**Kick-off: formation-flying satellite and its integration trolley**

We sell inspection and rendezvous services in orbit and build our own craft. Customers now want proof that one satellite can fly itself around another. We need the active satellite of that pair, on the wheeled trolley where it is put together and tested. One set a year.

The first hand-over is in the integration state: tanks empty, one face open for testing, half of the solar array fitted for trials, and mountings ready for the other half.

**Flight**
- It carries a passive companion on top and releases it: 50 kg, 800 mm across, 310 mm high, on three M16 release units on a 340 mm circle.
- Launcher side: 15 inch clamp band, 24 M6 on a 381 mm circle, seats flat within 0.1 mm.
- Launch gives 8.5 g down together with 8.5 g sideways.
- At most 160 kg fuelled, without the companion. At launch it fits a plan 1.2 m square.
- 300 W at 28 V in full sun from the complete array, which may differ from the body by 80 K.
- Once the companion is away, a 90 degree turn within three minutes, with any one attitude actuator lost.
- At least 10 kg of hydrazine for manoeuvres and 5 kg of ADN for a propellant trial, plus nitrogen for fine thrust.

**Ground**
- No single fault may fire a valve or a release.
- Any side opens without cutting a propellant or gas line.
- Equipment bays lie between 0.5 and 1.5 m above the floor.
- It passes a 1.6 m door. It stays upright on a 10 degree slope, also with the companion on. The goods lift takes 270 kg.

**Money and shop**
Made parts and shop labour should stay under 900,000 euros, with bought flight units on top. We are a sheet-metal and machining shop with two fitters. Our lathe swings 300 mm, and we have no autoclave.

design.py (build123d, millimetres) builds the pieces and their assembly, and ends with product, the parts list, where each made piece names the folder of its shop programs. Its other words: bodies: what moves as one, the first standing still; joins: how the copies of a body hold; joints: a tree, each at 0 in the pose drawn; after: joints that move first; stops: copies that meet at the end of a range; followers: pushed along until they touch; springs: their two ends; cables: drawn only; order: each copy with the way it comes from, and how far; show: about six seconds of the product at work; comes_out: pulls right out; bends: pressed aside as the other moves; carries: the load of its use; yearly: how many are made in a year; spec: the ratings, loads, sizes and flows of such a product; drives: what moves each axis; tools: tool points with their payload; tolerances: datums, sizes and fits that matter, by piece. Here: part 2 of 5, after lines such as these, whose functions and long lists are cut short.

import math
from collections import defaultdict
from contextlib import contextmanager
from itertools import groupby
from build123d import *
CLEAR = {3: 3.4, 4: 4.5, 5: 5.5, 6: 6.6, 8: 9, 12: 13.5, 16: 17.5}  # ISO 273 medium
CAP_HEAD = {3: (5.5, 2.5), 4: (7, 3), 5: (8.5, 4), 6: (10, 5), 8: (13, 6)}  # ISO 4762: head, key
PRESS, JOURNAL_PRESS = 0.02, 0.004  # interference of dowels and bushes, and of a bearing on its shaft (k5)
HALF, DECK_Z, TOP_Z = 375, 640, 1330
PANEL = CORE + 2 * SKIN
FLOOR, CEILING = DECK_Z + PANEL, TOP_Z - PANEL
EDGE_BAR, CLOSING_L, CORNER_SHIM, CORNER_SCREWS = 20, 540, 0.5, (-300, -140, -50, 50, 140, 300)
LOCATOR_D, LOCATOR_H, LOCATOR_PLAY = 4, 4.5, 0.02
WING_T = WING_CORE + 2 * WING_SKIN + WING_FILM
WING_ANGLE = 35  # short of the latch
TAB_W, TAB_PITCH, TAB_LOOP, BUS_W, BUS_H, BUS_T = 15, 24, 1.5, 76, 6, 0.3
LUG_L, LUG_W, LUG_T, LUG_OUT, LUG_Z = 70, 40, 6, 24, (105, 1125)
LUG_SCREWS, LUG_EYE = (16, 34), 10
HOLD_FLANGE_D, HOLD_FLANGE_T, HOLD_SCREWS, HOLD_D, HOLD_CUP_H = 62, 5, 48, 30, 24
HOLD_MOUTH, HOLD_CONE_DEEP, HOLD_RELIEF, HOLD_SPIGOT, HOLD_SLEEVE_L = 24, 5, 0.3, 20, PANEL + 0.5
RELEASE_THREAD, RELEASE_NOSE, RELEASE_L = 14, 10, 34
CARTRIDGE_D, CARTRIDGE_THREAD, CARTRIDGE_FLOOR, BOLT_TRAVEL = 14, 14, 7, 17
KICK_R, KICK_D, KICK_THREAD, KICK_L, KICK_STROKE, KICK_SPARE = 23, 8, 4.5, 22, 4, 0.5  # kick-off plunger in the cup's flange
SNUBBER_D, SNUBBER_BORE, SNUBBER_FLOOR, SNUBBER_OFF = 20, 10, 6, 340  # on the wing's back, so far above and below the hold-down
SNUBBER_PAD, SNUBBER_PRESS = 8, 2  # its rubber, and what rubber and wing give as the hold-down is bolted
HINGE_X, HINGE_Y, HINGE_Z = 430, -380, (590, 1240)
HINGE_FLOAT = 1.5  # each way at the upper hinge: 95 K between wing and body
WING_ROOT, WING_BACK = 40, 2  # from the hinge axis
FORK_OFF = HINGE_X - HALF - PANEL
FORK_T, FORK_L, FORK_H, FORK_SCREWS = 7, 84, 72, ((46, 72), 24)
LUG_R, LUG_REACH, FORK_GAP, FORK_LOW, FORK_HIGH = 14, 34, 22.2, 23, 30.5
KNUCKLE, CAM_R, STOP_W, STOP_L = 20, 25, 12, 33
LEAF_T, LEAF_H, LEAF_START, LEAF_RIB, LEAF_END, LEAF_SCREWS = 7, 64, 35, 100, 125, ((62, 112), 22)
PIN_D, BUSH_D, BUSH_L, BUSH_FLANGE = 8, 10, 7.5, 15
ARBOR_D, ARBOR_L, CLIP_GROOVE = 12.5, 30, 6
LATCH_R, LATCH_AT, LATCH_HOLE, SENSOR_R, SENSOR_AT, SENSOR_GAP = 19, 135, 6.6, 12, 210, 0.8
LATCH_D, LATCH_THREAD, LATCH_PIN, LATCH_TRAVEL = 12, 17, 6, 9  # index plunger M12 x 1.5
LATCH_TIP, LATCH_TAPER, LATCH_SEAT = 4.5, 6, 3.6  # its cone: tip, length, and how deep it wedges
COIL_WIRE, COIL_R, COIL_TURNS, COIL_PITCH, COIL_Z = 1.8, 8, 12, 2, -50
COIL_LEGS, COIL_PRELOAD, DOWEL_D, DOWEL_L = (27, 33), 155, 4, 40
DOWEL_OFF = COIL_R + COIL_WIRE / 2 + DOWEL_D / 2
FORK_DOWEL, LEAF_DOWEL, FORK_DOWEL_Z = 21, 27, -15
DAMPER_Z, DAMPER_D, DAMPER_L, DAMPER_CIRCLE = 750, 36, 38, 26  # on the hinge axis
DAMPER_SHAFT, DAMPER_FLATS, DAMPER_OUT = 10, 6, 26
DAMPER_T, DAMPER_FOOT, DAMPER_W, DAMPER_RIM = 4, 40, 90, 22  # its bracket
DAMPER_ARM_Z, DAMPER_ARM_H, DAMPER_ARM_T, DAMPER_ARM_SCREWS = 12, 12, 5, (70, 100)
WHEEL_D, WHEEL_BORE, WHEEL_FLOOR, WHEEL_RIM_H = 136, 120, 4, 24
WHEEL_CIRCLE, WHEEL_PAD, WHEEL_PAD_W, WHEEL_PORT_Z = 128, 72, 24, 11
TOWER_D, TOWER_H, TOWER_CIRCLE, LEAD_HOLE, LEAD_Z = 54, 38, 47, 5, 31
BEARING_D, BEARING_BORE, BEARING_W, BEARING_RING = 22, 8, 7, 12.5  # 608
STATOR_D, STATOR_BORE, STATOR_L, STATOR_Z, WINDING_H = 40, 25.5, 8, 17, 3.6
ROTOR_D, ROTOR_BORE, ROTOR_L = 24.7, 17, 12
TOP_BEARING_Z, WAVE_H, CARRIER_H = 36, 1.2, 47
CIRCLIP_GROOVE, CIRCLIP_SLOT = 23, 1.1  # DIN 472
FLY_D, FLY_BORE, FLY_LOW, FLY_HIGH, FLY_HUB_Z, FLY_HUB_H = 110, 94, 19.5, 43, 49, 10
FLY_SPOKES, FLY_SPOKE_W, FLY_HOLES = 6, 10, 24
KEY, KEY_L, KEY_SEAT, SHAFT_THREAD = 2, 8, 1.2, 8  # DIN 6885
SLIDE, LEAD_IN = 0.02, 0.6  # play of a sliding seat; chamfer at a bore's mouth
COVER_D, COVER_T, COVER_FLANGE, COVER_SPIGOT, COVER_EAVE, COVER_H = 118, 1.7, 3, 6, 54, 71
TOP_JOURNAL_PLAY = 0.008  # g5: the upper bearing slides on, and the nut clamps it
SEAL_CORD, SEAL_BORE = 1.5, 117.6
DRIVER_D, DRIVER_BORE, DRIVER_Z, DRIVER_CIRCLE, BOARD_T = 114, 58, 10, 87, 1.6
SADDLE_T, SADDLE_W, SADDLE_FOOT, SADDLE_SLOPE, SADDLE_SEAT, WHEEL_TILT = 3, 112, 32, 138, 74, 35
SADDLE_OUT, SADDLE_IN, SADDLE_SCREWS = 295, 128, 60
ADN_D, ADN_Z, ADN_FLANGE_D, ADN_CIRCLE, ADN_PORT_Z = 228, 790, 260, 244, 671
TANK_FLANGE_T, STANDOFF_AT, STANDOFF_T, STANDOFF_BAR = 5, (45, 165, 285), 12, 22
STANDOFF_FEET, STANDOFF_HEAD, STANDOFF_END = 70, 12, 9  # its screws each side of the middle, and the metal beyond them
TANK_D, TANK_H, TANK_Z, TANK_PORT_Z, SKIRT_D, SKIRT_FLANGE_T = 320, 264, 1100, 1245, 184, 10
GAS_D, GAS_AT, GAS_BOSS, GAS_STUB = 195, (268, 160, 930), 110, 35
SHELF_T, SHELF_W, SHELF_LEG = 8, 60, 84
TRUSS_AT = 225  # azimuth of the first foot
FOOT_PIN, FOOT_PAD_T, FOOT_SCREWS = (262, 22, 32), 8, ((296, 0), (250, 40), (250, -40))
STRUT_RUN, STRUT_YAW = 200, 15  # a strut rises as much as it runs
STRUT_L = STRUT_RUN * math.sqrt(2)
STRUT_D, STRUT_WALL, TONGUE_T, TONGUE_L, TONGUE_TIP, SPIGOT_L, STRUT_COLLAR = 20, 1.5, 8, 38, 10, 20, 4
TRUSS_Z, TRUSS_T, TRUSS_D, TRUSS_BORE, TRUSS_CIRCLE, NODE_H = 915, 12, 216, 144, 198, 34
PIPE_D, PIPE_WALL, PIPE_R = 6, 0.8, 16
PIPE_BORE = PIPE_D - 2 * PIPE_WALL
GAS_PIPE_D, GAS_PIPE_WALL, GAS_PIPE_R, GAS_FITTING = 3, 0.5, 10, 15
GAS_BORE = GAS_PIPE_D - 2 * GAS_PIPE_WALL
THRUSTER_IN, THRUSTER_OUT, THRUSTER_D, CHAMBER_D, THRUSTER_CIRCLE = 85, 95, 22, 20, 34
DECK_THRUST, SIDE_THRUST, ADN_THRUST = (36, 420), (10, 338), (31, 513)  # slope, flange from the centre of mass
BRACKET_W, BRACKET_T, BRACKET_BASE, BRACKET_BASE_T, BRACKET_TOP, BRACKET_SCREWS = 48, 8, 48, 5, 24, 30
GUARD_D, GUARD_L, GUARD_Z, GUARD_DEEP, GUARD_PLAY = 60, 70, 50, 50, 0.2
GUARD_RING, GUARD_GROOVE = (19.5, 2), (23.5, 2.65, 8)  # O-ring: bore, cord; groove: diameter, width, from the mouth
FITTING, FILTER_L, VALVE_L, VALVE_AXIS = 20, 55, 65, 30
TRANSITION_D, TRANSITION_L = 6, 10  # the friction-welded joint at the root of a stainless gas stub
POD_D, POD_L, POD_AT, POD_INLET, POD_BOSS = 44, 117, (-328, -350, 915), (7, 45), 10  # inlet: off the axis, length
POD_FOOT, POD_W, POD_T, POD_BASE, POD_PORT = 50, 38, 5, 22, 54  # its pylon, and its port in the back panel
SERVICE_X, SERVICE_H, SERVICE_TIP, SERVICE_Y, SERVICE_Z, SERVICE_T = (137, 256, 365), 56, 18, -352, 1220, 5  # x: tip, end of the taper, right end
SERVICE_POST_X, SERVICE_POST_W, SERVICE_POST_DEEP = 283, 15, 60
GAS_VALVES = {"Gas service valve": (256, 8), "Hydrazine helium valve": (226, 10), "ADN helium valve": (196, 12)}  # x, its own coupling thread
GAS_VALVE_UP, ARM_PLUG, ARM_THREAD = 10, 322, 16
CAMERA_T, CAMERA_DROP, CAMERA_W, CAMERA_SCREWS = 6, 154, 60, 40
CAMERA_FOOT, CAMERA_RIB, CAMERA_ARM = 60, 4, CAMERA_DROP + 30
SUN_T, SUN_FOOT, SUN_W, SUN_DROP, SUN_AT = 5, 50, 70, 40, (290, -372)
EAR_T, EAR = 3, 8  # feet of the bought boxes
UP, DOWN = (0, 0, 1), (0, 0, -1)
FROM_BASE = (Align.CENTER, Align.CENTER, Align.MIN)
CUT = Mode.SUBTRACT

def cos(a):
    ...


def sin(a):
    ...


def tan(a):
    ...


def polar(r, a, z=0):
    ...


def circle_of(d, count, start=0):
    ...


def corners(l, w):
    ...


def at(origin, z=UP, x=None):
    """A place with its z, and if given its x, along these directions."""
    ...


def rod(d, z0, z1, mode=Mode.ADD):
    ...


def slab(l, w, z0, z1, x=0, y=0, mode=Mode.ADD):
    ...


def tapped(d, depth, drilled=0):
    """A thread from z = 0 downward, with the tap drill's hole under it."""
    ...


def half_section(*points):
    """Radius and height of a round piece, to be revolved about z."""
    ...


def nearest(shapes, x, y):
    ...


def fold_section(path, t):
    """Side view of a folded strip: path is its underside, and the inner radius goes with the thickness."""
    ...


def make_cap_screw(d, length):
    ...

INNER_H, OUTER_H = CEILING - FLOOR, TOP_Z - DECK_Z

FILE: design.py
def make_bus_bar():
    with BuildPart() as bar:
        slab(BUS_W, BUS_H, 0, BUS_T)
    return bar.part


def make_diode_block():
    with BuildPart() as block:
        slab(40, 90, 0, 10)
        fillet(block.edges().filter_by(Axis.Z), 4)
    return block.part


def make_handling_lug():
    """x runs inward from the wing's edge."""
    with BuildPart() as lug:
        with BuildSketch():
            with Locations((LUG_L / 2 - LUG_OUT, 0)):
                RectangleRounded(LUG_L, LUG_W, 5)
            with Locations((-LUG_OUT / 2, 0)):
                Circle(LUG_EYE / 2, mode=CUT)
            with Locations(*[(x, 0) for x in LUG_SCREWS]):
                Circle(CLEAR[5] / 2, mode=CUT)
        extrude(amount=LUG_T)
    return lug.part


HOLD_HOLES = [(0, -HOLD_SCREWS / 2), (0, HOLD_SCREWS / 2)]
HOLD_CONE_H = FORK_OFF + WING_BACK - HOLD_CUP_H
HOLD_BORE, KICK_SEAT = 10.2, Pos(KICK_R, 0, HOLD_FLANGE_T)
HOLD_THROAT_Z = HOLD_CUP_H - (HOLD_MOUTH - HOLD_BORE) / 2
HOLD_TIP, CARTRIDGE_SEAT = HOLD_CONE_H + HOLD_CONE_DEEP, CARTRIDGE_FLOOR + 3


def make_hold_down_cup():
    """Its sleeve reaches through the panel, so that the release nut clamps metal and not honeycomb."""
    bore, sleeve = HOLD_BORE / 2, HOLD_SPIGOT / 2
    with BuildPart() as cup:
        revolve(half_section((bore, -HOLD_SLEEVE_L), (sleeve - 0.5, -HOLD_SLEEVE_L), (sleeve, 0.5 - HOLD_SLEEVE_L), (sleeve, 0), (HOLD_FLANGE_D / 2, 0),
                             (HOLD_FLANGE_D / 2, HOLD_FLANGE_T), (HOLD_D / 2, HOLD_FLANGE_T), (HOLD_D / 2, HOLD_CUP_H),
                             (HOLD_MOUTH / 2, HOLD_CUP_H), (bore, HOLD_THROAT_Z)), Axis.Z)
        with Locations(at((0, 0, -HOLD_SLEEVE_L), DOWN)):
            tapped(12, RELEASE_THREAD + 4)
        with Locations(*HOLD_HOLES):
            rod(CLEAR[5], 0, HOLD_FLANGE_T, CUT)
        with Locations(KICK_SEAT):
            tapped(KICK_D, HOLD_FLANGE_T)
    return cup.part


def make_kick_off_body():
    with BuildPart() as body:
        rod(KICK_D, -KICK_THREAD, 0)
        chamfer(body.edges().group_by(Axis.Z)[0], 0.6)
        rod(10, 0, KICK_L)
        with BuildSketch(Plane.XY.offset(KICK_L - 6)):
            RegularPolygon(5.5, 6, major_radius=False)
        extrude(amount=6)
        rod(7.1, KICK_L - 8 - KICK_STROKE - KICK_SPARE, KICK_L - 2, CUT)
        rod(5.1, KICK_L - 2, KICK_L, CUT)
    return body.part


def make_kick_off_pin():
    """The cone's flange presses it in as the wing is bolted down."""
    tip = HOLD_CUP_H + HOLD_CONE_H - 2 * HOLD_FLANGE_T + KICK_STROKE
    with BuildPart() as pin:
        rod(7, KICK_L - 8, KICK_L - 2)
        rod(5, KICK_L - 2, tip)
        fillet(pin.edges().group_by(Axis.Z)[-1], 2)
    return pin.part


def make_hold_down_cone():
    """It bears on its flank in the cup; the rims stay apart."""
    mouth, rim = HOLD_MOUTH / 2, HOLD_CONE_H - HOLD_RELIEF
    with BuildPart() as cone:
        revolve(half_section((CLEAR[6] / 2, -WING_T), (HOLD_SPIGOT / 2, -WING_T), (HOLD_SPIGOT / 2, 0), (HOLD_FLANGE_D / 2, 0), (HOLD_FLANGE_D / 2, HOLD_FLANGE_T),
                             (HOLD_D / 2, HOLD_FLANGE_T), (HOLD_D / 2, rim), (mouth + HOLD_RELIEF, rim),
                             (mouth - HOLD_CONE_DEEP, HOLD_TIP), (CLEAR[6] / 2, HOLD_TIP)), Axis.Z)
        rod(CARTRIDGE_D - 1, -WING_T, CARTRIDGE_SEAT, CUT)
        rod(CARTRIDGE_D, -WING_T, CARTRIDGE_THREAD + 2 - WING_T, CUT)  # M14 x 1
        with Locations(*HOLD_HOLES):
            rod(CLEAR[5], 0, HOLD_FLANGE_T, CUT)
    return cone.part


BOLT_HEAD_Z = CARTRIDGE_FLOOR - BOLT_TRAVEL


def make_bolt_cartridge():
    """Its spring draws the freed bolt back into the wing."""
    with BuildPart() as cartridge:
        with BuildSketch(Plane.XY.offset(-WING_T)):
            RegularPolygon(8.5, 6, major_radius=False)
        extrude(amount=-3)
        rod(CARTRIDGE_D, -WING_T, CARTRIDGE_THREAD - WING_T)
        rod(CARTRIDGE_D - 1.4, -WING_T, CARTRIDGE_FLOOR + 2)
        rod(CAP_HEAD[6][0] + 0.2, BOLT_HEAD_Z - 6, CARTRIDGE_FLOOR, CUT)
        rod(6.2, -WING_T - 3, HOLD_TIP, CUT)
    return cartridge.part


def make_hold_down_bolt():
    return make_cap_screw(6, HOLD_TIP - BOLT_HEAD_Z)


def make_release_nut():
    nose = RELEASE_NOSE / 2
    with BuildPart() as nut:
        revolve(half_section((3, RELEASE_L), (nose - 0.5, RELEASE_L), (nose, RELEASE_L - 0.5), (nose, RELEASE_THREAD + 1), (6, RELEASE_THREAD), (6, 0), (10.5, 0),
                             (10.5, -45), (4, -45), (4, -50), (0, -50), (0, RELEASE_THREAD), (3, RELEASE_THREAD)), Axis.Z)
        for side in (-1, 1):  # spanner flats
            slab(4, 21, -45, -35, side * 11, mode=CUT)
    return nut.part


SNUBBER_U = HALF + PANEL - EDGE_BAR / 2 - HINGE_Y - WING_ROOT  # over the right panel's corner bar
SNUBBER_H = FORK_OFF + WING_BACK + SNUBBER_PRESS - SNUBBER_PAD


def make_snubber_post():
    """Two of them keep the stowed wing from twisting about its one hold-down."""
    with BuildPart() as post:
        rod(SNUBBER_D, 0, SNUBBER_H)
        rod(SNUBBER_BORE, SNUBBER_FLOOR, SNUBBER_H, CUT)
        rod(CLEAR[5], 0, SNUBBER_FLOOR, CUT)
    return post.part


def make_snubber_pad():
    with BuildPart() as pad:
        rod(SNUBBER_D, 0, SNUBBER_PAD)
        rod(SNUBBER_BORE, 0, SNUBBER_PAD, CUT)
    return pad.part


# Wing hinge: z is the hinge axis. The fork lies as on the body; the leaf's x runs along the wing.

FORK_HOLES = [(y, s * FORK_SCREWS[1]) for y in FORK_SCREWS[0] for s in (-1, 1)]
LEAF_HOLES = [(x, s * LEAF_SCREWS[1]) for x in LEAF_SCREWS[0] for s in (-1, 1)]
LEAF_BACK = LEAF_T - WING_BACK
LATCH_SPOT, SENSOR_SPOT = polar(LATCH_R, LATCH_AT), polar(SENSOR_R, SENSOR_AT)
# The leaf's hole lies to one side of the pin, so that the cone bears on one wall and wedges the tail against its stop
LATCH_HOLE_SPOT = LATCH_SPOT + polar((LATCH_HOLE - LATCH_TIP - (LATCH_PIN - LATCH_TIP) * LATCH_SEAT / LATCH_TAPER) / 2, LATCH_AT + 90)
FORKS = {"Hinge fork": (FORK_GAP, [(LATCH_SPOT, LATCH_D, 1.5), (SENSOR_SPOT, 5, 0.5)]),
         "Floating hinge fork": (FORK_GAP + 2 * HINGE_FLOAT, [(LATCH_SPOT, LATCH_D, 1.5)])}  # gap; threads in the upper lug


def hinge_fork(name):
    gap, threads = FORKS[name]
    with BuildPart() as fork:
        slab(FORK_T, FORK_L - STOP_W / 2, -FORK_H / 2, FORK_H / 2, FORK_T / 2 - FORK_OFF, (FORK_L + STOP_W / 2) / 2)  # its near end is the stop
        with BuildSketch() as lug:
            shoulder = LUG_R * math.sqrt(2)
            Polygon((-FORK_OFF, -LUG_R), (LUG_R + shoulder, -LUG_R), (shoulder - LUG_REACH, LUG_REACH), (-FORK_OFF, LUG_REACH), align=None)
            fillet(lug.vertices().sort_by(Axis.X)[-1], LUG_R)
        extrude(lug.sketch.moved(Pos(Z=gap / 2)), amount=FORK_HIGH - gap / 2)
        extrude(lug.sketch.moved(Pos(Z=-FORK_LOW)), amount=FORK_LOW - gap / 2)
        rod(PIN_D, -FORK_LOW, FORK_HIGH, CUT)
        for spot, d, _ in threads:
            with Locations(spot + (0, 0, FORK_HIGH)):
                tapped(d, FORK_HIGH)
        with Locations((-DOWEL_OFF, FORK_DOWEL)):
            rod(DOWEL_D - PRESS, -FORK_LOW, 0, CUT)
        with Locations(*[at((-FORK_OFF, y, z), (1, 0, 0)) for y, z in FORK_HOLES]):
            rod(CLEAR[5], 0, FORK_T, CUT)
    return fork.part


def make_hinge_fork():
    return hinge_fork("Hinge fork")


def make_floating_hinge_fork():
    return hinge_fork("Floating hinge fork")


def make_hinge_leaf():
    neck = DOWEL_OFF + 5
    with BuildPart() as leaf:
        with BuildSketch() as knuckle:
            Circle(CAM_R)
            with Locations((-STOP_L / 2, 0)):
                Rectangle(STOP_L, STOP_W)  # the tail meets the fork
            Polygon((0, -neck), (LEAF_START - 3, -neck), (LEAF_START, -WING_BACK), (LEAF_END, -WING_BACK), (LEAF_END, LEAF_BACK),
                    (LEAF_RIB, LEAF_BACK), (0, LEAF_BACK + 15), align=None)
            fillet([v for v in knuckle.vertices() if abs(math.hypot(v.X, v.Y) - CAM_R) < 0.01 or abs(v.X - LEAF_START) < 0.01], 5.5)
        extrude(amount=KNUCKLE / 2, both=True)
        slab(LEAF_END - LEAF_START, LEAF_T, -LEAF_H / 2, LEAF_H / 2, (LEAF_START + LEAF_END) / 2, LEAF_T / 2 - WING_BACK)
        rod(BUSH_D - PRESS, -KNUCKLE / 2, KNUCKLE / 2, CUT)
        with Locations(LATCH_HOLE_SPOT):
            rod(LATCH_HOLE, -KNUCKLE / 2, KNUCKLE / 2, CUT)
        with Locations(SENSOR_SPOT):
            rod(6, -KNUCKLE / 2, KNUCKLE / 2, CUT)  # the sensor sees this hole when the wing is open
        with Locations((LEAF_DOWEL, -DOWEL_OFF)):
            rod(DOWEL_D - PRESS, -KNUCKLE / 2, KNUCKLE / 2, CUT)
        with Locations(*[at((x, -WING_BACK, z), (0, 1, 0)) for x, z in LEAF_HOLES]):
            rod(CLEAR[5], 0, LEAF_T, CUT)
    return leaf.part


CLIP_Z = FORK_HIGH + 0.1
PIN_R = PIN_D / 2 - 0.02  # e8 in the bushes


def make_hinge_pin():
    """Its head is the spring's arbor."""
    low, top = -FORK_LOW - ARBOR_L, CLIP_Z + 3.5
    with BuildPart() as pin:
        revolve(half_section((0, low - 2), (9, low - 2), (9, low), (ARBOR_D / 2, low), (ARBOR_D / 2, -FORK_LOW), (PIN_R, -FORK_LOW),
                             (PIN_R, CLIP_Z), (CLIP_GROOVE / 2, CLIP_Z), (CLIP_GROOVE / 2, CLIP_Z + 0.8), (PIN_R, CLIP_Z + 0.8),
                             (PIN_R, top - 0.8), (PIN_R - 0.8, top), (0, top)), Axis.Z)
    return pin.part


COIL_ANGLE = 360 * COIL_TURNS + 90 + WING_ANGLE
COIL_RISE = COIL_PITCH * COIL_ANGLE / 360
COIL_TIPS = (Vector(-COIL_R, COIL_LEGS[0], 0), polar(COIL_R, WING_ANGLE - 90, COIL_RISE) + polar(COIL_LEGS[1], WING_ANGLE))


def make_hinge_spring():
    with BuildPart() as spring:
        with BuildSketch(Plane.XZ):
            with Locations((COIL_R, COIL_RISE / 2)):
                RectangleRounded(COIL_WIRE + 0.02, COIL_RISE + COIL_WIRE + 0.02, COIL_WIRE / 3)
        revolve(axis=Axis.Z)
        with Locations(at(COIL_TIPS[0], (0, -1, 0))):
            rod(COIL_WIRE, 0, COIL_LEGS[0])
        with Locations(at(COIL_TIPS[1], -polar(1, WING_ANGLE))):
            rod(COIL_WIRE, 0, COIL_LEGS[1])
    return spring.part


def make_latch_body():
    with BuildPart() as body:
        rod(LATCH_D, -LATCH_THREAD, 0)
        chamfer(body.edges().group_by(Axis.Z)[0], 0.9)
        with BuildSketch():
            RegularPolygon(7, 6, major_radius=False)
        extrude(amount=7)
        rod(LATCH_PIN + 0.06, -LATCH_THREAD, 7, CUT)
    return body.part


def make_latch_pin():
    r, tip = LATCH_PIN / 2, -LATCH_THREAD - LATCH_TRAVEL
    with BuildPart() as pin:
        revolve(half_section((0, tip), (LATCH_TIP / 2, tip), (r, tip + LATCH_TAPER), (r, 7), (7.8, 7), (8.4, 15), (12.5, 23), (11.6, 25.5), (6, 30), (0, 31.3)), Axis.Z)
    return pin.part


SENSOR_TIP = KNUCKLE / 2 + SENSOR_GAP - FORK_HIGH


def make_deployment_sensor():
    with BuildPart() as sensor:
        rod(5, SENSOR_TIP, 12)
        rod(4, 12, 16)
    return sensor.part


# Wing damper: z is the hinge axis, from the housing's upper face

DAMPER_HOLES, DAMPER_OFF = circle_of(DAMPER_CIRCLE, 3, 90), DAMPER_W / 2 - DAMPER_RIM
DAMPER_FOOT_HOLES = [(12 - DAMPER_FOOT, y) for y in (-9, -35)]
DAMPER_PATH = [(-DAMPER_FOOT, 0), (0, 0), (0, FORK_OFF + DAMPER_RIM)]
DAMPER_BRACKET = at((-FORK_OFF, DAMPER_OFF, DAMPER_T), (1, 0, 0), UP)
DAMPER_ARM_HOLES = [(x, -DAMPER_ARM_Z - DAMPER_ARM_H / 2) for x in DAMPER_ARM_SCREWS]


def make_damper_housing():
    with BuildPart() as housing:
        rod(DAMPER_D, -DAMPER_L, 0)
        chamfer(housing.edges().filter_by(GeomType.CIRCLE), 1)
        rod(DAMPER_D - 8 + 0.1, 4 - DAMPER_L, -12, CUT)
        rod(DAMPER_SHAFT + 0.05, -12, 0, CUT)
        with Locations(*DAMPER_HOLES):
            tapped(4, 10)
    return housing.part


def make_damper_rotor():
    with BuildPart() as rotor:
        rod(DAMPER_D - 8, 4.05 - DAMPER_L, -12.05)
        rod(DAMPER_SHAFT, -12.05, DAMPER_OUT)
        chamfer(rotor.edges().group_by(Axis.Z)[-1], 0.5)
        for side in (-1, 1):
            slab(DAMPER_SHAFT, DAMPER_SHAFT, DAMPER_ARM_Z - 2, DAMPER_OUT, y=side * (DAMPER_SHAFT + DAMPER_FLATS) / 2, mode=CUT)
    return rotor.part


def make_damper_bracket():
    """The foot lies on z = 0 toward -x and the arm rises at x = 0; one corner is cut away for the stowed wing."""
    reach, w = DAMPER_PATH[-1][1], DAMPER_W / 2
    with BuildPart() as bracket:
        extrude(fold_section(DAMPER_PATH, DAMPER_T), amount=w, both=True)
        with BuildSketch(Plane.YZ) as outline:
            Polygon((-w, -1), (w, -1), (w, reach), (DAMPER_OFF - 10, reach), (-w / 2, 4 * DAMPER_T), (-w, 4 * DAMPER_T), align=None)
            fillet(outline.vertices().group_by(Axis.Y)[-1], 15)
        extrude(amount=DAMPER_FOOT, both=True, mode=Mode.INTERSECT)
        with Locations(*DAMPER_FOOT_HOLES):
            rod(CLEAR[5], 0, DAMPER_T, CUT)
        with Locations(DAMPER_BRACKET.inverse()):
            rod(DAMPER_SHAFT + 2, 0, DAMPER_T, CUT)
            with Locations(*DAMPER_HOLES):
                rod(CLEAR[4], 0, DAMPER_T, CUT)
    return bracket.part


def make_damper_arm():
    """x runs along the wing. The slot takes the shaft's flats, and lets them slide both ways, so that the damper is no third hinge."""
    end = DAMPER_ARM_SCREWS[-1] + 10
    with BuildPart() as arm:
        with BuildSketch() as outline:
            RectangleRounded(28, 20, 3)
            with Locations((end / 2, DAMPER_ARM_T / 2 - WING_BACK)):
                Rectangle(end, DAMPER_ARM_T)
            fillet([v for v in outline.vertices() if abs(v.X - 14) < 0.01 and abs(v.Y) < DAMPER_ARM_T - 1.5], 3)
            SlotOverall(18, DAMPER_FLATS + 0.1, mode=CUT)  # with room for the hard coat
        extrude(amount=DAMPER_ARM_H)
        with Locations(*[at((x, -WING_BACK, DAMPER_ARM_H / 2), (0, 1, 0)) for x in DAMPER_ARM_SCREWS]):
            rod(CLEAR[5], 0, DAMPER_ARM_T, CUT)
    return arm.part


# Reaction wheel: z is the spin axis, from the base's underside

WHEEL_MOUNTS, COVER_HOLES = circle_of(WHEEL_CIRCLE, 4, 45), circle_of(WHEEL_CIRCLE, 6)
CAP_HOLES, DRIVER_HOLES = circle_of(TOWER_CIRCLE, 3, 90), circle_of(DRIVER_CIRCLE, 3, 30)
ROTOR_Z = STATOR_Z - (ROTOR_L - STATOR_L) / 2
FLY_TOP = FLY_HUB_Z + FLY_HUB_H
STATOR_SEAT, BEARING_SEAT = STATOR_D + 0.05, BEARING_D + 0.03  # both are bonded in
WHEEL_MOUTHS = [(STATOR_SEAT, TOWER_H), (WHEEL_BORE, WHEEL_RIM_H), (BEARING_SEAT, WHEEL_FLOOR + BEARING_W)]
JOURNALS = [(BEARING_BORE + fit, z, z + BEARING_W) for fit, z in ((JOURNAL_PRESS, WHEEL_FLOOR), (-TOP_JOURNAL_PLAY, TOP_BEARING_Z))]
JACK_HOLES = circle_of(WHEEL_CIRCLE, 2, 30)


def make_wheel_base():
    seat = WHEEL_FLOOR + BEARING_W
    with BuildPart() as base:
        with BuildSketch() as outline:
            Circle(WHEEL_D / 2)
            Polygon((WHEEL_PAD_W / 2, WHEEL_PAD), (-WHEEL_PAD_W / 2, WHEEL_PAD), (-WHEEL_PAD_W, WHEEL_PAD - 16), (WHEEL_PAD_W, WHEEL_PAD - 16), align=None)
            fillet([v for v in outline.vertices() if WHEEL_BORE / 2 < v.Y < WHEEL_PAD - 0.1], 7)
        extrude(amount=WHEEL_RIM_H)
        rod(WHEEL_BORE, WHEEL_FLOOR, WHEEL_RIM_H, CUT)
        rod(TOWER_D, WHEEL_FLOOR, TOWER_H)
        with Locations(*DRIVER_HOLES):
            rod(8, WHEEL_FLOOR, DRIVER_Z)
        rod(STATOR_SEAT, STATOR_Z, TOWER_H, CUT)
        rod(STATOR_D - 2, seat, STATOR_Z, CUT)
        rod(BEARING_SEAT, WHEEL_FLOOR, seat, CUT)
        rod(BEARING_D - 4, WHEEL_FLOOR - 1.5, WHEEL_FLOOR, CUT)
        for d, z in WHEEL_MOUTHS:
            revolve(half_section((d / 2, z - LEAD_IN), (d / 2 + LEAD_IN, z), (d / 2 - 1, z), (d / 2 - 1, z - LEAD_IN)), Axis.Z, mode=CUT)
        with Locations(*[(x, y, DRIVER_Z) for x, y in DRIVER_HOLES]):
            tapped(3, 5.5, 7)
        with Locations(*[(x, y, TOWER_H) for x, y in CAP_HOLES], *[(x, y, WHEEL_RIM_H) for x, y in COVER_HOLES]):
            tapped(3, 7, 9)
        with Locations(*[at((x, y, 0), DOWN) for x, y in WHEEL_MOUNTS]):
            tapped(4, 10.5, 13)
        with Locations(at((0, WHEEL_PAD, WHEEL_PORT_Z), (0, 1, 0))):
            tapped(10, WHEEL_PAD - WHEEL_BORE / 2 + 1)  # connector, M10 x 1
        with Locations(at((0, -WHEEL_D / 2, WHEEL_PORT_Z), (0, -1, 0))):
            tapped(5, (WHEEL_D - WHEEL_BORE) / 2 + 1)  # purge port
        with Locations(at((0, -TOWER_D / 2, LEAD_Z), (0, -1, 0))):
            rod(LEAD_HOLE, -9, 0, CUT)
    return base.part


def make_bearing_outer_ring():
    with BuildPart() as ring:
        rod(BEARING_D, 0, BEARING_W)
        chamfer(ring.edges().filter_by(GeomType.CIRCLE), 0.3)
        rod(BEARING_RING + 0.1, 0, BEARING_W, CUT)
    return ring.part


def make_bearing_inner_ring():
    with BuildPart() as ring:
        rod(BEARING_RING, 0, BEARING_W)
        rod(BEARING_BORE, 0, BEARING_W, CUT)
        chamfer(ring.edges().filter_by(GeomType.CIRCLE).group_by(SortBy.RADIUS)[0], 0.3)
    return ring.part


def make_wheel_stator():
    with BuildPart() as stator:
        rod(STATOR_D, 0, STATOR_L)
        rod(STATOR_BORE, 0, STATOR_L, CUT)
        with PolarLocations(STATOR_BORE / 2, 12):
            slab(2.4, 1.2, 0, STATOR_L, mode=CUT)
    return stator.part


def make_wheel_windings():
    with BuildPart() as windings:
        for z in (-WINDING_H, STATOR_L):
            rod(STATOR_D - 3, z, z + WINDING_H)
            rod(STATOR_BORE + 2.6, z, z + WINDING_H, CUT)
        for z in (-WINDING_H, STATOR_L + 1):
            with PolarLocations((STATOR_D + STATOR_BORE) / 4, 12):
                slab(8, 0.8, z, z + WINDING_H - 1, mode=CUT)
    return windings.part


def make_hall_board():
    with BuildPart() as board:
        rod(STATOR_D - 3, 0, 1)
        rod(STATOR_BORE + 2.6, 0, 1, CUT)
        with PolarLocations((STATOR_D + STATOR_BORE) / 4, 3, -120, 90):
            slab(3, 3, 1, 2.5)
    return board.part


def make_wheel_rotor():
    with BuildPart() as rotor:
        rod(ROTOR_D, 0, ROTOR_L)
        rod(ROTOR_BORE, 0, ROTOR_L, CUT)
        chamfer(rotor.edges().filter_by(GeomType.CIRCLE).group_by(SortBy.RADIUS)[0], 0.3)
        with PolarLocations(ROTOR_D / 2, 14):
            slab(4.2, 0.5, 0, ROTOR_L, mode=CUT)
    return rotor.part


def make_wheel_shaft(stock=0):
    """stock: what the lathe leaves on the journals for grinding."""
    hub, neck, seat, end, high = (BEARING_BORE - SLIDE) / 2, 5.5, ROTOR_BORE / 2 - 0.02, FLY_TOP - 0.5, ROTOR_Z + ROTOR_L
    (r, foot, low), (top_r, upper, top) = ((d / 2 + stock, *ends) for d, *ends in JOURNALS)
    with BuildPart() as shaft:
        revolve(half_section((0, foot), (r - 0.4, foot), (r, foot + 0.4), (r, low), (neck, low), (neck, ROTOR_Z - 2),
                             (10, ROTOR_Z - 2), (10, ROTOR_Z), (seat, ROTOR_Z), (seat, high - 0.5), (seat - 0.5, high), (neck, high),
                             (neck, upper), (top_r, upper), (top_r, top - 0.3), (hub, top), (hub, end - 0.4), (hub - 0.4, end), (3, end),
                             (3, end + SHAFT_THREAD - 0.6), (2.4, end + SHAFT_THREAD), (0, end + SHAFT_THREAD)), Axis.Z)
        with BuildSketch(Plane.YZ.offset(BEARING_BORE / 2 - KEY_SEAT)):
            with Locations((0, FLY_HUB_Z + KEY_L / 2 + 0.5)):
                SlotOverall(KEY_L, KEY, rotation=90)
        extrude(amount=KEY, mode=CUT)
    return shaft.part


def make_key():
    with BuildPart() as key:
        with BuildSketch():
            SlotOverall(KEY_L, KEY)
        extrude(amount=KEY)
    return key.part


def make_wave_washer():
    def wave(d):
        rise = (WAVE_H - 0.3) / 2
        return Edge.make_spline([polar(d / 2, a, rise + rise * cos(3 * a)) for a in range(0, 360, 10)], periodic=True)
    with BuildPart() as washer:
        extrude(Face.make_surface_from_curves(wave(17.8), wave(21.6)), amount=0.3, dir=UP)
    return washer.part


CIRCLIP_Z = TOP_BEARING_Z + BEARING_W + WAVE_H


def make_bearing_carrier():
    """Centres in the stator's seat in the tower; the upper bearing floats in it under the wave washer and a circlip."""
    low, lip, spigot, r = TOP_BEARING_Z - 1.5, TOP_BEARING_Z - 0.2, STATOR_D / 2 + 0.01, (BEARING_D + SLIDE) / 2
    with BuildPart() as carrier:
        revolve(half_section((r - 2, low), (spigot - 0.5, low), (spigot, low + 0.5), (spigot, TOWER_H), (TOWER_D / 2, TOWER_H),
                             (TOWER_D / 2, TOWER_H + 3), (14, TOWER_H + 3), (14, CARRIER_H), (r + 0.3, CARRIER_H), (r, CARRIER_H - 0.3),
                             (r, lip), (r - 2, lip)), Axis.Z)
        rod(CIRCLIP_GROOVE, CIRCLIP_Z + 1 - CIRCLIP_SLOT, CIRCLIP_Z + 1, CUT)
        with Locations(*CAP_HOLES):
            rod(CLEAR[3], TOWER_H, TOWER_H + 3, CUT)
    return carrier.part


def make_circlip():
    r = CIRCLIP_GROOVE / 2
    with BuildPart() as ring:
        with BuildSketch():
            Circle(r)
            with Locations((0, -0.5)):
                Circle(r - 2, mode=CUT)
            with Locations((0, -r)):
                Rectangle(13.2, 9.4)  # the lugs
                Rectangle(5.1, 2 * r, mode=CUT)
            Circle(r, mode=Mode.INTERSECT)
            with Locations((-4.55, -8.1), (4.55, -8.1)):
                Circle(1, mode=CUT)
        extrude(amount=1)
    return ring.part


def make_flywheel_spacer():
    with BuildPart() as spacer:
        rod(12, 0, FLY_HUB_Z - TOP_BEARING_Z - BEARING_W)
        rod(BEARING_BORE + 0.1, 0, FLY_HUB_Z, CUT)
    return spacer.part


def make_flywheel():
    r, rim, web = BEARING_BORE / 2, FLY_BORE / 2, 3.5
    with BuildPart() as wheel:
        revolve(half_section((r, FLY_HUB_Z), (15, FLY_HUB_Z), (rim, FLY_HIGH - web), (rim, FLY_LOW), (FLY_D / 2, FLY_LOW), (FLY_D / 2, FLY_HIGH),
                             (rim, FLY_HIGH), (15, FLY_HUB_Z + web), (10, FLY_HUB_Z + web), (10, FLY_TOP), (r, FLY_TOP)), Axis.Z)
        with BuildSketch(Plane.XY.offset(FLY_LOW)) as windows:
            Circle(rim - 2)
            with PolarLocations(rim / 2, FLY_SPOKES):
                Rectangle(rim, FLY_SPOKE_W, mode=CUT)
            fillet(windows.vertices(), 7)
        extrude(amount=FLY_TOP, mode=CUT)
        slab(r + 1, KEY + 0.04, FLY_HUB_Z, FLY_TOP, (r + 1) / 2, mode=CUT)
        with Locations(*[at((x, y, FLY_LOW), DOWN) for x, y in circle_of((FLY_D + FLY_BORE) / 2, FLY_HOLES)]):
            tapped(3, 5, 7)  # for balancing screws; the speed pickup counts them
    return wheel.part


SEAL_Z = WHEEL_RIM_H - COVER_SPIGOT / 2


def make_wheel_cover():
    r, spigot, low, flange = COVER_D / 2, WHEEL_BORE / 2 - 0.05, WHEEL_RIM_H - COVER_SPIGOT, WHEEL_RIM_H + COVER_FLANGE
    with BuildPart() as cover:
        with BuildSketch(Plane.XZ) as profile:
            Polygon((0, COVER_H - 2), (10, COVER_H - 2), (r - COVER_T, COVER_EAVE - 1.4), (r - COVER_T, low), (spigot - 0.5, low), (spigot, low + 0.8),
                    (spigot, SEAL_Z - 1), (SEAL_BORE / 2, SEAL_Z - 1), (SEAL_BORE / 2, SEAL_Z + 1), (spigot, SEAL_Z + 1), (spigot, WHEEL_RIM_H),
                    (WHEEL_D / 2, WHEEL_RIM_H), (WHEEL_D / 2, flange), (r, flange), (r, COVER_EAVE), (10, COVER_H), (0, COVER_H), align=None)
            fillet(nearest(profile.vertices(), r, COVER_EAVE), 8)
            fillet(nearest(profile.vertices(), r - COVER_T, COVER_EAVE - 1.4), 6)
        revolve(axis=Axis.Z)
        with Locations(*COVER_HOLES):
            rod(CLEAR[3], WHEEL_RIM_H, flange, CUT)
        with Locations(*[(x, y, flange) for x, y in JACK_HOLES]):
            tapped(3, COVER_FLANGE)  # two of its screws jack it off the seal
    return cover.part


def make_cover_seal():
    with BuildPart() as seal:
        Torus((SEAL_BORE + SEAL_CORD) / 2, SEAL_CORD / 2)
    return seal.part

def make_wheel_driver_board():
    with BuildPart() as board:
        with BuildSketch():
            Circle(DRIVER_D / 2)
            Circle(DRIVER_BORE / 2, mode=CUT)
            with Locations(*DRIVER_HOLES):
                Circle(1.6, mode=CUT)
        extrude(amount=BOARD_T)
    return board.part


def make_wheel_socket():
    with BuildPart() as socket:
        rod(10, -10, 0)
        with BuildSketch():
            RegularPolygon(7, 6, major_radius=False)
        extrude(amount=4)
        rod(10, 4, 12)
        slab(1, 1.5, 4, 12, x=5)  # key
    return socket.part


def make_wheel_plug():
    with BuildPart() as plug:
        revolve(half_section((5 - PRESS, 0), (8, 0), (8, 12), (6.5, 12), (6.5, 22), (4, 28), (0, 28), (0, 8), (5 - PRESS, 8)), Axis.Z)
        slab(1.2, 1.6, 0, 8, x=5, mode=CUT)
    return plug.part


def make_purge_plug():
    with BuildPart() as plug:
        rod(5, -6, 0)
        with BuildSketch():
            RegularPolygon(1.25, 6, major_radius=False)
        extrude(amount=-2.3, mode=CUT)
    return plug.part


SADDLE_RISE = SADDLE_SLOPE * sin(WHEEL_TILT)
SADDLE_END = SADDLE_FOOT + SADDLE_SLOPE / cos(WHEEL_TILT)
SADDLE_PATH = [(0, 0), (SADDLE_FOOT, 0), (SADDLE_FOOT + SADDLE_SLOPE * cos(WHEEL_TILT), SADDLE_RISE), (SADDLE_END, 0), (SADDLE_END + SADDLE_FOOT, 0)]
SADDLE_HOLES = [(x, s * SADDLE_SCREWS / 2) for x in (9, SADDLE_END + SADDLE_FOOT - 9) for s in (-1, 1)]
WHEEL_SEAT = Pos(SADDLE_FOOT, 0, 0) * Rot(0, -WHEEL_TILT, 0) * Pos(SADDLE_SEAT, 0, SADDLE_T)


def make_wheel_saddle():
    with BuildPart() as saddle:
        extrude(fold_section(SADDLE_PATH, SADDLE_T), amount=SADDLE_W / 2, both=True)
        with Locations(*SADDLE_HOLES):
            rod(CLEAR[4], 0, SADDLE_T, CUT)
        with Locations(WHEEL_SEAT):
            rod(60, -SADDLE_T, 0, CUT)
            with Locations(*WHEEL_MOUNTS):
                rod(CLEAR[4], -SADDLE_T, 0, CUT)
    return saddle.part


# Tank truss: x points at a foot, z is from the deck

def strut_ends(side):
    """The pins at foot and node, and the outward normal of the faces that the strut laps on."""
    foot = Vector(FOOT_PIN[0], side * FOOT_PIN[1], FOOT_PIN[2])
    return foot, foot + polar(STRUT_RUN, 180 - side * STRUT_YAW, STRUT_RUN), polar(1, side * (90 - STRUT_YAW))


def make_truss_foot():
    with BuildPart() as foot:
        with BuildSketch() as pad:
            Polygon((320, 0), (238, 64), (238, -64), align=None)
            fillet(pad.vertices(), 11)
            with Locations(*FOOT_SCREWS):
                Circle(CLEAR[6] / 2, mode=CUT)
        extrude(amount=FOOT_PAD_T)
        pin, _, normal = strut_ends(1)
        face = pin - normal * TONGUE_T / 2
        near, far = face + polar(14, -STRUT_YAW), face - polar(14, -STRUT_YAW)
        with BuildSketch(Plane.XY.offset(FOOT_PAD_T)):
            Polygon((near.X, -near.Y), (near.X, near.Y), (far.X, far.Y), (far.X, -far.Y), align=None)
        extrude(amount=FOOT_PIN[2] + 12 - FOOT_PAD_T)
        for side in (-1, 1):
            pin, _, normal = strut_ends(side)
            with Locations(at(pin - normal * TONGUE_T / 2, normal)):
                tapped(6, 13.6, 15.4)
    return foot.part


SKIRT_HOLES = [tuple(polar(TRUSS_CIRCLE / 2, a + s * 22))[:2] for a in (0, 120, 240) for s in (-1, 1)]


def make_truss_ring():
    top = TRUSS_Z - FLOOR
    _, pin, normal = strut_ends(1)
    face, normal = ((pin - normal * TONGUE_T / 2).rotate(Axis.Z, -60), normal.rotate(Axis.Z, -60))  # seen from the node's middle
    notch, tip = face.X + face.Y * tan(STRUT_YAW), face + polar(12, STRUT_YAW - 90)
    with BuildPart() as ring:
        rod(TRUSS_D, top, top + TRUSS_T)
        with BuildSketch(Plane.XY.offset(top - NODE_H)) as nodes:
            with PolarLocations(0, 3, 60):
                Polygon((55, tip.Y), (tip.X, tip.Y), (notch, 0), (tip.X, -tip.Y), (55, -tip.Y), align=None)
            fillet([v for v in nodes.vertices() if abs(math.hypot(v.X, v.Y) - notch) < 0.01], 12)
        extrude(amount=NODE_H)
        rod(TRUSS_BORE, top - NODE_H, top + TRUSS_T, CUT)
        with Locations(*SKIRT_HOLES):
            rod(CLEAR[5], top, top + TRUSS_T, CUT)
        with PolarLocations(0, 3):
            for side in (-1, 1):
                _, pin, normal = strut_ends(side)
                with Locations(at(pin - normal * TONGUE_T / 2, normal)):
                    tapped(6, 14, 17)
    return ring.part


STRUT_TUBE_L = STRUT_L - 2 * (TONGUE_L + STRUT_COLLAR)


def make_strut_tube():
    with BuildPart() as tube:
        rod(STRUT_D, 0, STRUT_TUBE_L)
        rod(STRUT_D - 2 * STRUT_WALL, 0, STRUT_TUBE_L, CUT)
    return tube.part


def make_strut_end():
    """The pin lies along x through the origin; the spigot is bonded in the tube."""
    r, spigot, shoulder = STRUT_D / 2, STRUT_D / 2 - STRUT_WALL - 0.1, TONGUE_L + STRUT_COLLAR
    with BuildPart() as end:
        revolve(half_section((0, -TONGUE_TIP), (r - 3, -TONGUE_TIP), (r, 3 - TONGUE_TIP), (r, shoulder), (spigot, shoulder),
                             (spigot, shoulder + SPIGOT_L - 1), (spigot - 1, shoulder + SPIGOT_L), (0, shoulder + SPIGOT_L)), Axis.Z)
        for side in (-1, 1):
            slab(STRUT_D, STRUT_D, -TONGUE_TIP, TONGUE_L, side * (STRUT_D + TONGUE_T) / 2, mode=CUT)
        with Locations(at((0, 0, 0), (1, 0, 0))):
            rod(CLEAR[6], -r, r, CUT)
    return end.part


STANDOFF_H = ADN_Z - FLOOR
ADN_HOLES, ADN_FEET = ([tuple(polar(ADN_CIRCLE / 2, a) + polar(s * off, a + 90))[:2] for a in STANDOFF_AT for s in (-1, 1)] for off in (STANDOFF_HEAD, STANDOFF_FEET))
STANDOFF_THREADS = [at((s * x, y, 0), (0, way, 0)) for x, y, way in ((STANDOFF_FEET, 0, -1), (STANDOFF_HEAD, STANDOFF_H, 1)) for s in (-1, 1)]


def make_tank_standoff():
    """An A-frame in x and y. Three stand at a tangent to the tank's flange, and take a side load in their own planes."""
    foot, head, bar = STANDOFF_FEET + STANDOFF_END, STANDOFF_HEAD + STANDOFF_END, STANDOFF_BAR
    room, neck = STANDOFF_FEET - 14, STANDOFF_HEAD + 4  # half widths of its window
    with BuildPart() as standoff:
        with BuildSketch() as outline:
            Polygon((-foot, 0), (foot, 0), (foot, bar), (head, STANDOFF_H), (-head, STANDOFF_H), (-foot, bar), align=None)
            fillet(outline.vertices().filter_by_position(Axis.Y, 1, STANDOFF_H - 1), 10)
        extrude(amount=STANDOFF_T / 2, both=True)
        with BuildSketch() as window:
            Polygon((-room, bar / 2), (room, bar / 2), (room, bar * 1.5), (neck, STANDOFF_H - bar * 1.2), (-neck, STANDOFF_H - bar * 1.2), (-room, bar * 1.5), align=None)
            fillet(window.vertices(), 7)
        extrude(amount=STANDOFF_T, both=True, mode=CUT)
        with Locations(*STANDOFF_THREADS):
            tapped(5, 16, 19)
    return standoff.part


def make_gas_stub(length):
    """The tank's or the pod's own metal is friction-welded to stainless tube by its maker."""
    with BuildPart() as stub:
        rod(TRANSITION_D, 0, TRANSITION_L)
        rod(GAS_PIPE_D, 0, length)
        rod(GAS_BORE, 0, length, CUT)
    return stub.part


def make_adn_tank():
    with BuildPart() as tank:
        Sphere(ADN_D / 2)
        rod(ADN_FLANGE_D, 0, TANK_FLANGE_T)
        rod(16, ADN_PORT_Z - ADN_Z - 6, 0)
        rod(10, 0, ADN_D / 2 + 8)  # helium side
        rod(GAS_BORE, 0, ADN_HELIUM.Z - ADN_Z + 1, CUT)
        with Locations(Pos(Z=-ADN_Z) * ADN_STUB):
            rod(TRANSITION_D, 0, TRANSITION_L, CUT)
        Sphere(ADN_D / 2 - 1.2, mode=CUT)
        with Locations(*ADN_HOLES):
            rod(CLEAR[5], 0, TANK_FLANGE_T, CUT)
        rod(PIPE_BORE, ADN_PORT_Z - ADN_Z - 3, 0, CUT)
        with Locations(at((0, 0, ADN_PORT_Z - ADN_Z), polar(1, ADN_PORT_AT))):
            rod(PIPE_D, 0, 10, CUT)
    return tank.part


def make_hydrazine_tank():
    def dome(wall):
        with BuildSketch(Plane.XZ) as sketch:
            with Locations((0, 12), (0, -12)):
                Ellipse(TANK_D / 2 - wall, TANK_H / 2 - 12 - wall)
            Rectangle(TANK_D - 2 * wall, 24)
            split(bisect_by=Plane.YZ)
        return sketch.sketch
    low = TRUSS_Z + TRUSS_T - TANK_Z
    with BuildPart() as tank:
        rod(TRUSS_D, low, low + SKIRT_FLANGE_T)
        rod(SKIRT_D, low, -TANK_H / 3)
        rod(SKIRT_D - 3, low, -TANK_H / 3, CUT)
        revolve(dome(0), Axis.Z)
        rod(16, 0, TANK_PORT_Z - TANK_Z + 6)
        rod(10, TANK_STUB_Z - TANK_Z, 0)  # helium side
        rod(GAS_BORE, TANK_STUB_Z - TANK_Z, 0, CUT)
        revolve(dome(1.2), Axis.Z, mode=CUT)
        with Locations(*[(x, y, low + SKIRT_FLANGE_T) for x, y in SKIRT_HOLES]):
            tapped(5, SKIRT_FLANGE_T)
        rod(PIPE_BORE, 0, TANK_PORT_Z - TANK_Z + 3, CUT)
        with Locations(at((0, 0, TANK_PORT_Z - TANK_Z), polar(1, TANK_PORT_AT - TRUSS_AT))):
            rod(PIPE_D, 0, 10, CUT)
    return tank.part


def make_tank_outlet():
    """Titanium-to-stainless transition tube."""
    with BuildPart() as tube:
        rod(PIPE_D, 0, OUTLET_L)
        rod(PIPE_BORE, 0, OUTLET_L, CUT)
    return tube.part


GAS_HOLES = [(-14, 0), (14, 0)]


def make_nitrogen_tank():
    with BuildPart() as tank:
        Sphere(GAS_D / 2)
        rod(42, -GAS_BOSS, GAS_BOSS)
        Sphere(GAS_D / 2 - 4, mode=CUT)
        with Locations(*[at((x, y, s * GAS_BOSS), (0, 0, s)) for x, y in GAS_HOLES for s in (-1, 1)]):
            tapped(4, 10)
        rod(GAS_BORE, -GAS_BOSS, 0, CUT)
    return tank.part


def angle_bracket(foot, reach, t, width, foot_holes, arm_holes):
    """Folded angle: the foot lies on z = 0 toward -x, the arm rises at x = 0. Holes: (x or z, y, diameter)."""
    with BuildPart() as bracket:
        extrude(fold_section(angle_path(foot, reach), t), amount=width / 2, both=True)
        fillet(bracket.edges().filter_by(Axis.X).group_by(Axis.Z)[-1], 8)
        for x, y, d in foot_holes:
            with Locations((x, y)):
                rod(d, 0, t, CUT)
        for z, y, d in arm_holes:
            with Locations(at((0, y, z), (-1, 0, 0))):
                rod(d, 0, t, CUT)
    return bracket.part


def angle_path(foot, reach):
    return [(-foot, 0), (0, 0), (0, reach)]


SHELF_REACH = GAS_AT[1] - PANEL / 2
SHELF_HOLES = [(x + 23 - SHELF_LEG, y) for x, y in corners(24, 30)]
CAMERA_HOLES, CAMERA_PINS = ([(x, y) for x in xs for y in (-14, 14)] for xs in ((-15, -51), (-33,)))
CAMERA_ARM_HOLES = [(CAMERA_DROP, 0, 18), *((CAMERA_DROP + z, y, CLEAR[4]) for z, y in corners(CAMERA_SCREWS, CAMERA_SCREWS)[::3])]
SUN_HOLES = [(10 - SUN_FOOT, -20), (10 - SUN_FOOT, 20)]
SHELF_PATH, SUN_PATH = angle_path(SHELF_LEG, SHELF_REACH + 26), angle_path(SUN_FOOT, SUN_DROP + 32)
POD_REACH, POD_HOLES, POD_SCREWS = POD_AT[2] - FLOOR, [(x - POD_FOOT / 2, y) for x, y in corners(30, 20)], [(-25, 0), (25, 0)]
POD_ARM, POD_ARM_HOLES = POD_REACH + 34, [(POD_REACH, 0, 22), *((POD_REACH + z, 0, CLEAR[4]) for z, _ in POD_SCREWS)]


def make_tank_shelf():
    return angle_bracket(SHELF_LEG, SHELF_PATH[-1][1], SHELF_T, SHELF_W, [(x, y, CLEAR[5]) for x, y in SHELF_HOLES],
                         [(SHELF_REACH, 0, 12), *((SHELF_REACH, x, CLEAR[4]) for x, _ in GAS_HOLES)])


def ribbed_angle(foot, arm, wide, t, base):
    """The foot lies on z = 0 toward -x and the arm rises at x = 0, with a rib down each side."""
    with BuildPart() as angle:
        with BuildSketch(Plane.XZ):
            Polygon((-foot, 0), (0, 0), (0, arm), (-t, arm), (-foot, base + 8), align=None)
        extrude(amount=wide / 2, both=True)
        with BuildSketch(Plane.YZ.offset(-t)):
            with Locations((0, base + arm)):
                RectangleRounded(wide - 2 * CAMERA_RIB, 2 * arm, 7)
        extrude(amount=-foot, mode=CUT)
    return angle.part


def make_camera_bracket():
    with BuildPart() as bracket:
        add(ribbed_angle(CAMERA_FOOT, CAMERA_ARM, CAMERA_W, CAMERA_T, CAMERA_T))
        for d, holes in ((CLEAR[4], CAMERA_HOLES), (LOCATOR_D, CAMERA_PINS)):
            with Locations(*holes):
                rod(d, 0, CAMERA_T, CUT)
        for z, y, d in CAMERA_ARM_HOLES:
            with Locations(at((0, y, z), (-1, 0, 0))):
                rod(d, 0, CAMERA_T, CUT)
    return bracket.part


def make_sun_sensor_bracket():
    return angle_bracket(SUN_FOOT, SUN_PATH[-1][1], SUN_T, SUN_W, [(x, y, CLEAR[4]) for x, y in SUN_HOLES],
                         [(SUN_DROP, 0, 12), *((SUN_DROP, y, 4) for y, _ in flange_holes(FLANGES["Sun sensor"]))])


def make_pod_bracket():
    """A pylon on a deck, so that the pod and its welded pipe stay when the side panel comes off."""
    with BuildPart() as bracket:
        add(ribbed_angle(POD_FOOT, POD_ARM, POD_W, POD_T, POD_BASE))
        with Locations(*[at((x, y, 0), DOWN) for x, y in POD_HOLES]):
            tapped(5, 16, 19)
        for z, y, d in POD_ARM_HOLES:
            with Locations(at((0, y, z), (-1, 0, 0))):
                rod(d, 0, POD_T, CUT)
    return bracket.part


SERVICE_PORTS = [*((name, x, GAS_VALVE_UP, 10) for name, (x, _) in GAS_VALVES.items()), ("Arming plug", ARM_PLUG, 0, ARM_THREAD)]
SERVICE_HOLES, SERVICE_POST_HOLES = [(SERVICE_POST_X, y) for y in (-18, 18)], [(x - SERVICE_POST_DEEP / 2, 0) for x in (-20, 0, 20)]
SERVICE_POST_L = CEILING - SERVICE_Z + SERVICE_H / 2
SERVICE_POST_THREADS = [*(at((x, y, 0), DOWN) for x, y in SERVICE_POST_HOLES), *(at((0, 0, CEILING - SERVICE_Z - y), (1, 0, 0)) for _, y in SERVICE_HOLES)]


def make_service_bracket():
    """x is the body's; the lower edge tapers."""
    (tip, knee, end), h = SERVICE_X, SERVICE_H / 2
    with BuildPart() as bracket:
        with BuildSketch() as outline:
            Polygon((tip, h), (tip, h - SERVICE_TIP), (knee, -h), (end, -h), (end, h), align=None)
            fillet(outline.vertices(), 4)
            with Locations(*SERVICE_HOLES):
                Circle(CLEAR[5] / 2, mode=CUT)
            for _, x, y, d in SERVICE_PORTS:
                with Locations((x, y)):
                    Circle(d / 2 + 0.25, mode=CUT)
        extrude(amount=SERVICE_T)
    return bracket.part


def make_service_post():
    """Hangs from the top deck along z, and carries the service bracket on its face x = 0."""
    with BuildPart() as post:
        slab(SERVICE_POST_DEEP, SERVICE_POST_W, 0, SERVICE_POST_L, -SERVICE_POST_DEEP / 2)
        with Locations(*SERVICE_POST_THREADS):
            tapped(5, 16, 19)
    return post.part


# Thrusters: z is the thrust line, from the flange's seat

THRUSTER_HOLES = circle_of(THRUSTER_CIRCLE, 3, 180)


def thruster(shield_start, nozzle_d):
    r, tube, shield = THRUSTER_D / 2, PIPE_D / 2, CHAMBER_D / 2
    with BuildPart() as unit:
        revolve(half_section((PIPE_BORE / 2, -THRUSTER_IN), (tube, -THRUSTER_IN), (tube, -65), (r - 2, -65), (r, -62), (r, -35), (r - 2, -35),
                             (r - 2, -31), (r, -31), (r, 0), (22, 0), (22, 3), (7, 3), (4, 10), (4, shield_start - 4), (shield, shield_start),
                             (shield, 75), (2.5, 82), (nozzle_d / 2, THRUSTER_OUT), (nozzle_d / 2 - 0.6, THRUSTER_OUT), (0.6, 82),
                             (5, 72), (5, shield_start + 8), (0.6, shield_start + 6), (0.6, -55), (PIPE_BORE / 2, -58)), Axis.Z)
        with Locations(*THRUSTER_HOLES):
            rod(CLEAR[4], 0, 3, CUT)
    return unit.part


def make_hydrazine_thruster():
    return thruster(35, 9)


def make_adn_thruster():
    return thruster(24, 12)


def bracket_seat(slope, height):
    """The thruster's place on a bracket that stands on z = 0; a positive slope aims toward that plane."""
    return at((0, 0, height), (cos(slope), 0, -sin(slope)), (sin(slope), 0, cos(slope)))


def bracket_holes(slope, height, from_heel=8):
    return [(-height * tan(slope) - BRACKET_BASE + from_heel, s * BRACKET_SCREWS / 2) for s in (-1, 1)]


def bracket_pins(slope, height):
    return bracket_holes(slope, height, 25)


def thruster_bracket(slope, height):
    toe = -height * tan(slope)
    knee = (toe - BRACKET_T / cos(slope) + BRACKET_BASE_T * tan(slope), BRACKET_BASE_T)
    top = (BRACKET_TOP * sin(slope), height + BRACKET_TOP * cos(slope))
    with BuildPart() as bracket:
        with BuildSketch(Plane.XZ) as profile:
            Polygon((toe - BRACKET_BASE, 0), (toe, 0), top, (top[0] - BRACKET_T * cos(slope), top[1] + BRACKET_T * sin(slope)), knee,
                    (toe - BRACKET_BASE, BRACKET_BASE_T), align=None)
            fillet(nearest(profile.vertices(), *knee), 12)
        extrude(amount=BRACKET_W / 2, both=True)
        with Locations(*bracket_holes(slope, height)):
            rod(CLEAR[5], 0, BRACKET_BASE_T, CUT)
        with Locations(*bracket_pins(slope, height)):
            rod(LOCATOR_D, 0, BRACKET_BASE_T + 1, CUT)
        with Locations(bracket_seat(slope, height)):
            rod(THRUSTER_D + 0.5, -BRACKET_T, 0, CUT)
            with Locations(*THRUSTER_HOLES):
                tapped(4, BRACKET_T)
    return bracket.part


DECK_BRACKET = (DECK_THRUST[0], INNER_H / 2 - DECK_THRUST[1] * sin(DECK_THRUST[0]))
ADN_BRACKET = (ADN_THRUST[0], INNER_H / 2 - ADN_THRUST[1] * sin(ADN_THRUST[0]))
SIDE_BRACKET = (-SIDE_THRUST[0], SIDE_THRUST[1] * sin(SIDE_THRUST[0]) - PANEL / 2)


def make_deck_thruster_bracket():
    return thruster_bracket(*DECK_BRACKET)


def make_adn_thruster_bracket():
    return thruster_bracket(*ADN_BRACKET)


def make_side_thruster_bracket():
    return thruster_bracket(*SIDE_BRACKET)


def make_nozzle_guard():
    """Slides on the heat shield until flight, and stays there by an O-ring."""
    r, bore, (groove, wide, start) = GUARD_D / 2, (CHAMBER_D + GUARD_PLAY) / 2, GUARD_GROOVE
    with BuildPart() as guard:
        revolve(half_section((bore + 1, 0), (r - 3, 0), (r, 3), (r, GUARD_L - 6), (r - 6, GUARD_L), (0, GUARD_L), (0, GUARD_DEEP), (bore, GUARD_DEEP), (bore, 1)), Axis.Z)
        rod(groove, start, start + wide, CUT)
    return guard.part


def make_guard_ring():
    with BuildPart() as ring:
        Torus(sum(GUARD_RING) / 2, GUARD_RING[1] / 2)
    return ring.part


def make_cold_gas_pod():
    with BuildPart() as pod:
        with BuildSketch():
            SlotOverall(62, 22)
        extrude(amount=8)
        rod(POD_D, 0, POD_L - POD_D / 2)
        with Locations((0, 0, POD_L - POD_D / 2)):
            Sphere(POD_D / 2, arc_size1=0, align=FROM_BASE)
        rod(20, -POD_BOSS, 0)
        with Locations((0, -POD_INLET[0])):
            rod(GAS_BORE, -POD_BOSS, 0, CUT)
        with Locations(*[at(polar(POD_D / 2, a, POD_L - POD_D / 2 - 6), polar(-1, a)) for a in (45, 135, 225, 315)]):
            Cone(3, 0.5, 5, align=FROM_BASE, mode=CUT)  # four nozzles
        with Locations(*[(x, y, 8) for x, y in POD_SCREWS]):
            tapped(4, 8)
    return pod.part


# Feed system: the flow runs along z from 0

def weld_fitting(ways):
    with BuildPart() as fitting:
        Box(14, 12, 14)
        with Locations(*[at((0, 0, 0), way) for way in ways]):
            rod(PIPE_D, 0, FITTING)
            rod(PIPE_BORE, 0, FITTING, CUT)
        Box(6, 6, 6, mode=CUT)
    return fitting.part


def make_weld_tee():
    return weld_fitting([UP, DOWN, (1, 0, 0)])


def make_weld_cross():
    return weld_fitting([UP, DOWN, (1, 0, 0), (-1, 0, 0)])


def make_gas_tee():
    with BuildPart() as fitting:
        Box(8, 7, 8)
        with Locations(*[at((0, 0, 0), way) for way in (UP, DOWN, (1, 0, 0))]):
            rod(GAS_PIPE_D, 0, GAS_FITTING)
            rod(GAS_BORE, 0, GAS_FITTING, CUT)
        Box(3, 3, 3, mode=CUT)
    return fitting.part


def make_propellant_filter():
    r, tube = 10, PIPE_D / 2
    with BuildPart() as unit:
        revolve(half_section((PIPE_BORE / 2, 0), (tube, 0), (tube, 10), (r, 15), (r, FILTER_L - 15), (tube, FILTER_L - 10), (tube, FILTER_L),
                             (PIPE_BORE / 2, FILTER_L)), Axis.Z)
    return unit.part


VALVE_HOLES = [(-22, 0), (22, 0)]


def make_latch_valve():
    """Its foot is toward -y."""
    with BuildPart() as valve:
        rod(PIPE_D, 0, VALVE_L)
        rod(30, 12, VALVE_L - 12)
        slab(20, VALVE_AXIS, 20, VALVE_L - 20, y=-VALVE_AXIS / 2)
        slab(56, EAR_T, 20, VALVE_L - 20, y=EAR_T / 2 - VALVE_AXIS)
        rod(PIPE_BORE, 0, VALVE_L, CUT)
        with Locations(*[at((x, -VALVE_AXIS, VALVE_L / 2), (0, 1, 0)) for x, _ in VALVE_HOLES]):
            rod(CLEAR[4], 0, EAR_T, CUT)
    return valve.part


def make_pressure_sensor():
    with BuildPart() as sensor:
        revolve(half_section((PIPE_BORE / 2, 0), (PIPE_D / 2, 0), (PIPE_D / 2, 10), (10, 12), (10, 36), (5, 38), (5, 42), (0, 42), (0, 14),
                             (PIPE_BORE / 2, 14)), Axis.Z)
    return sensor.part
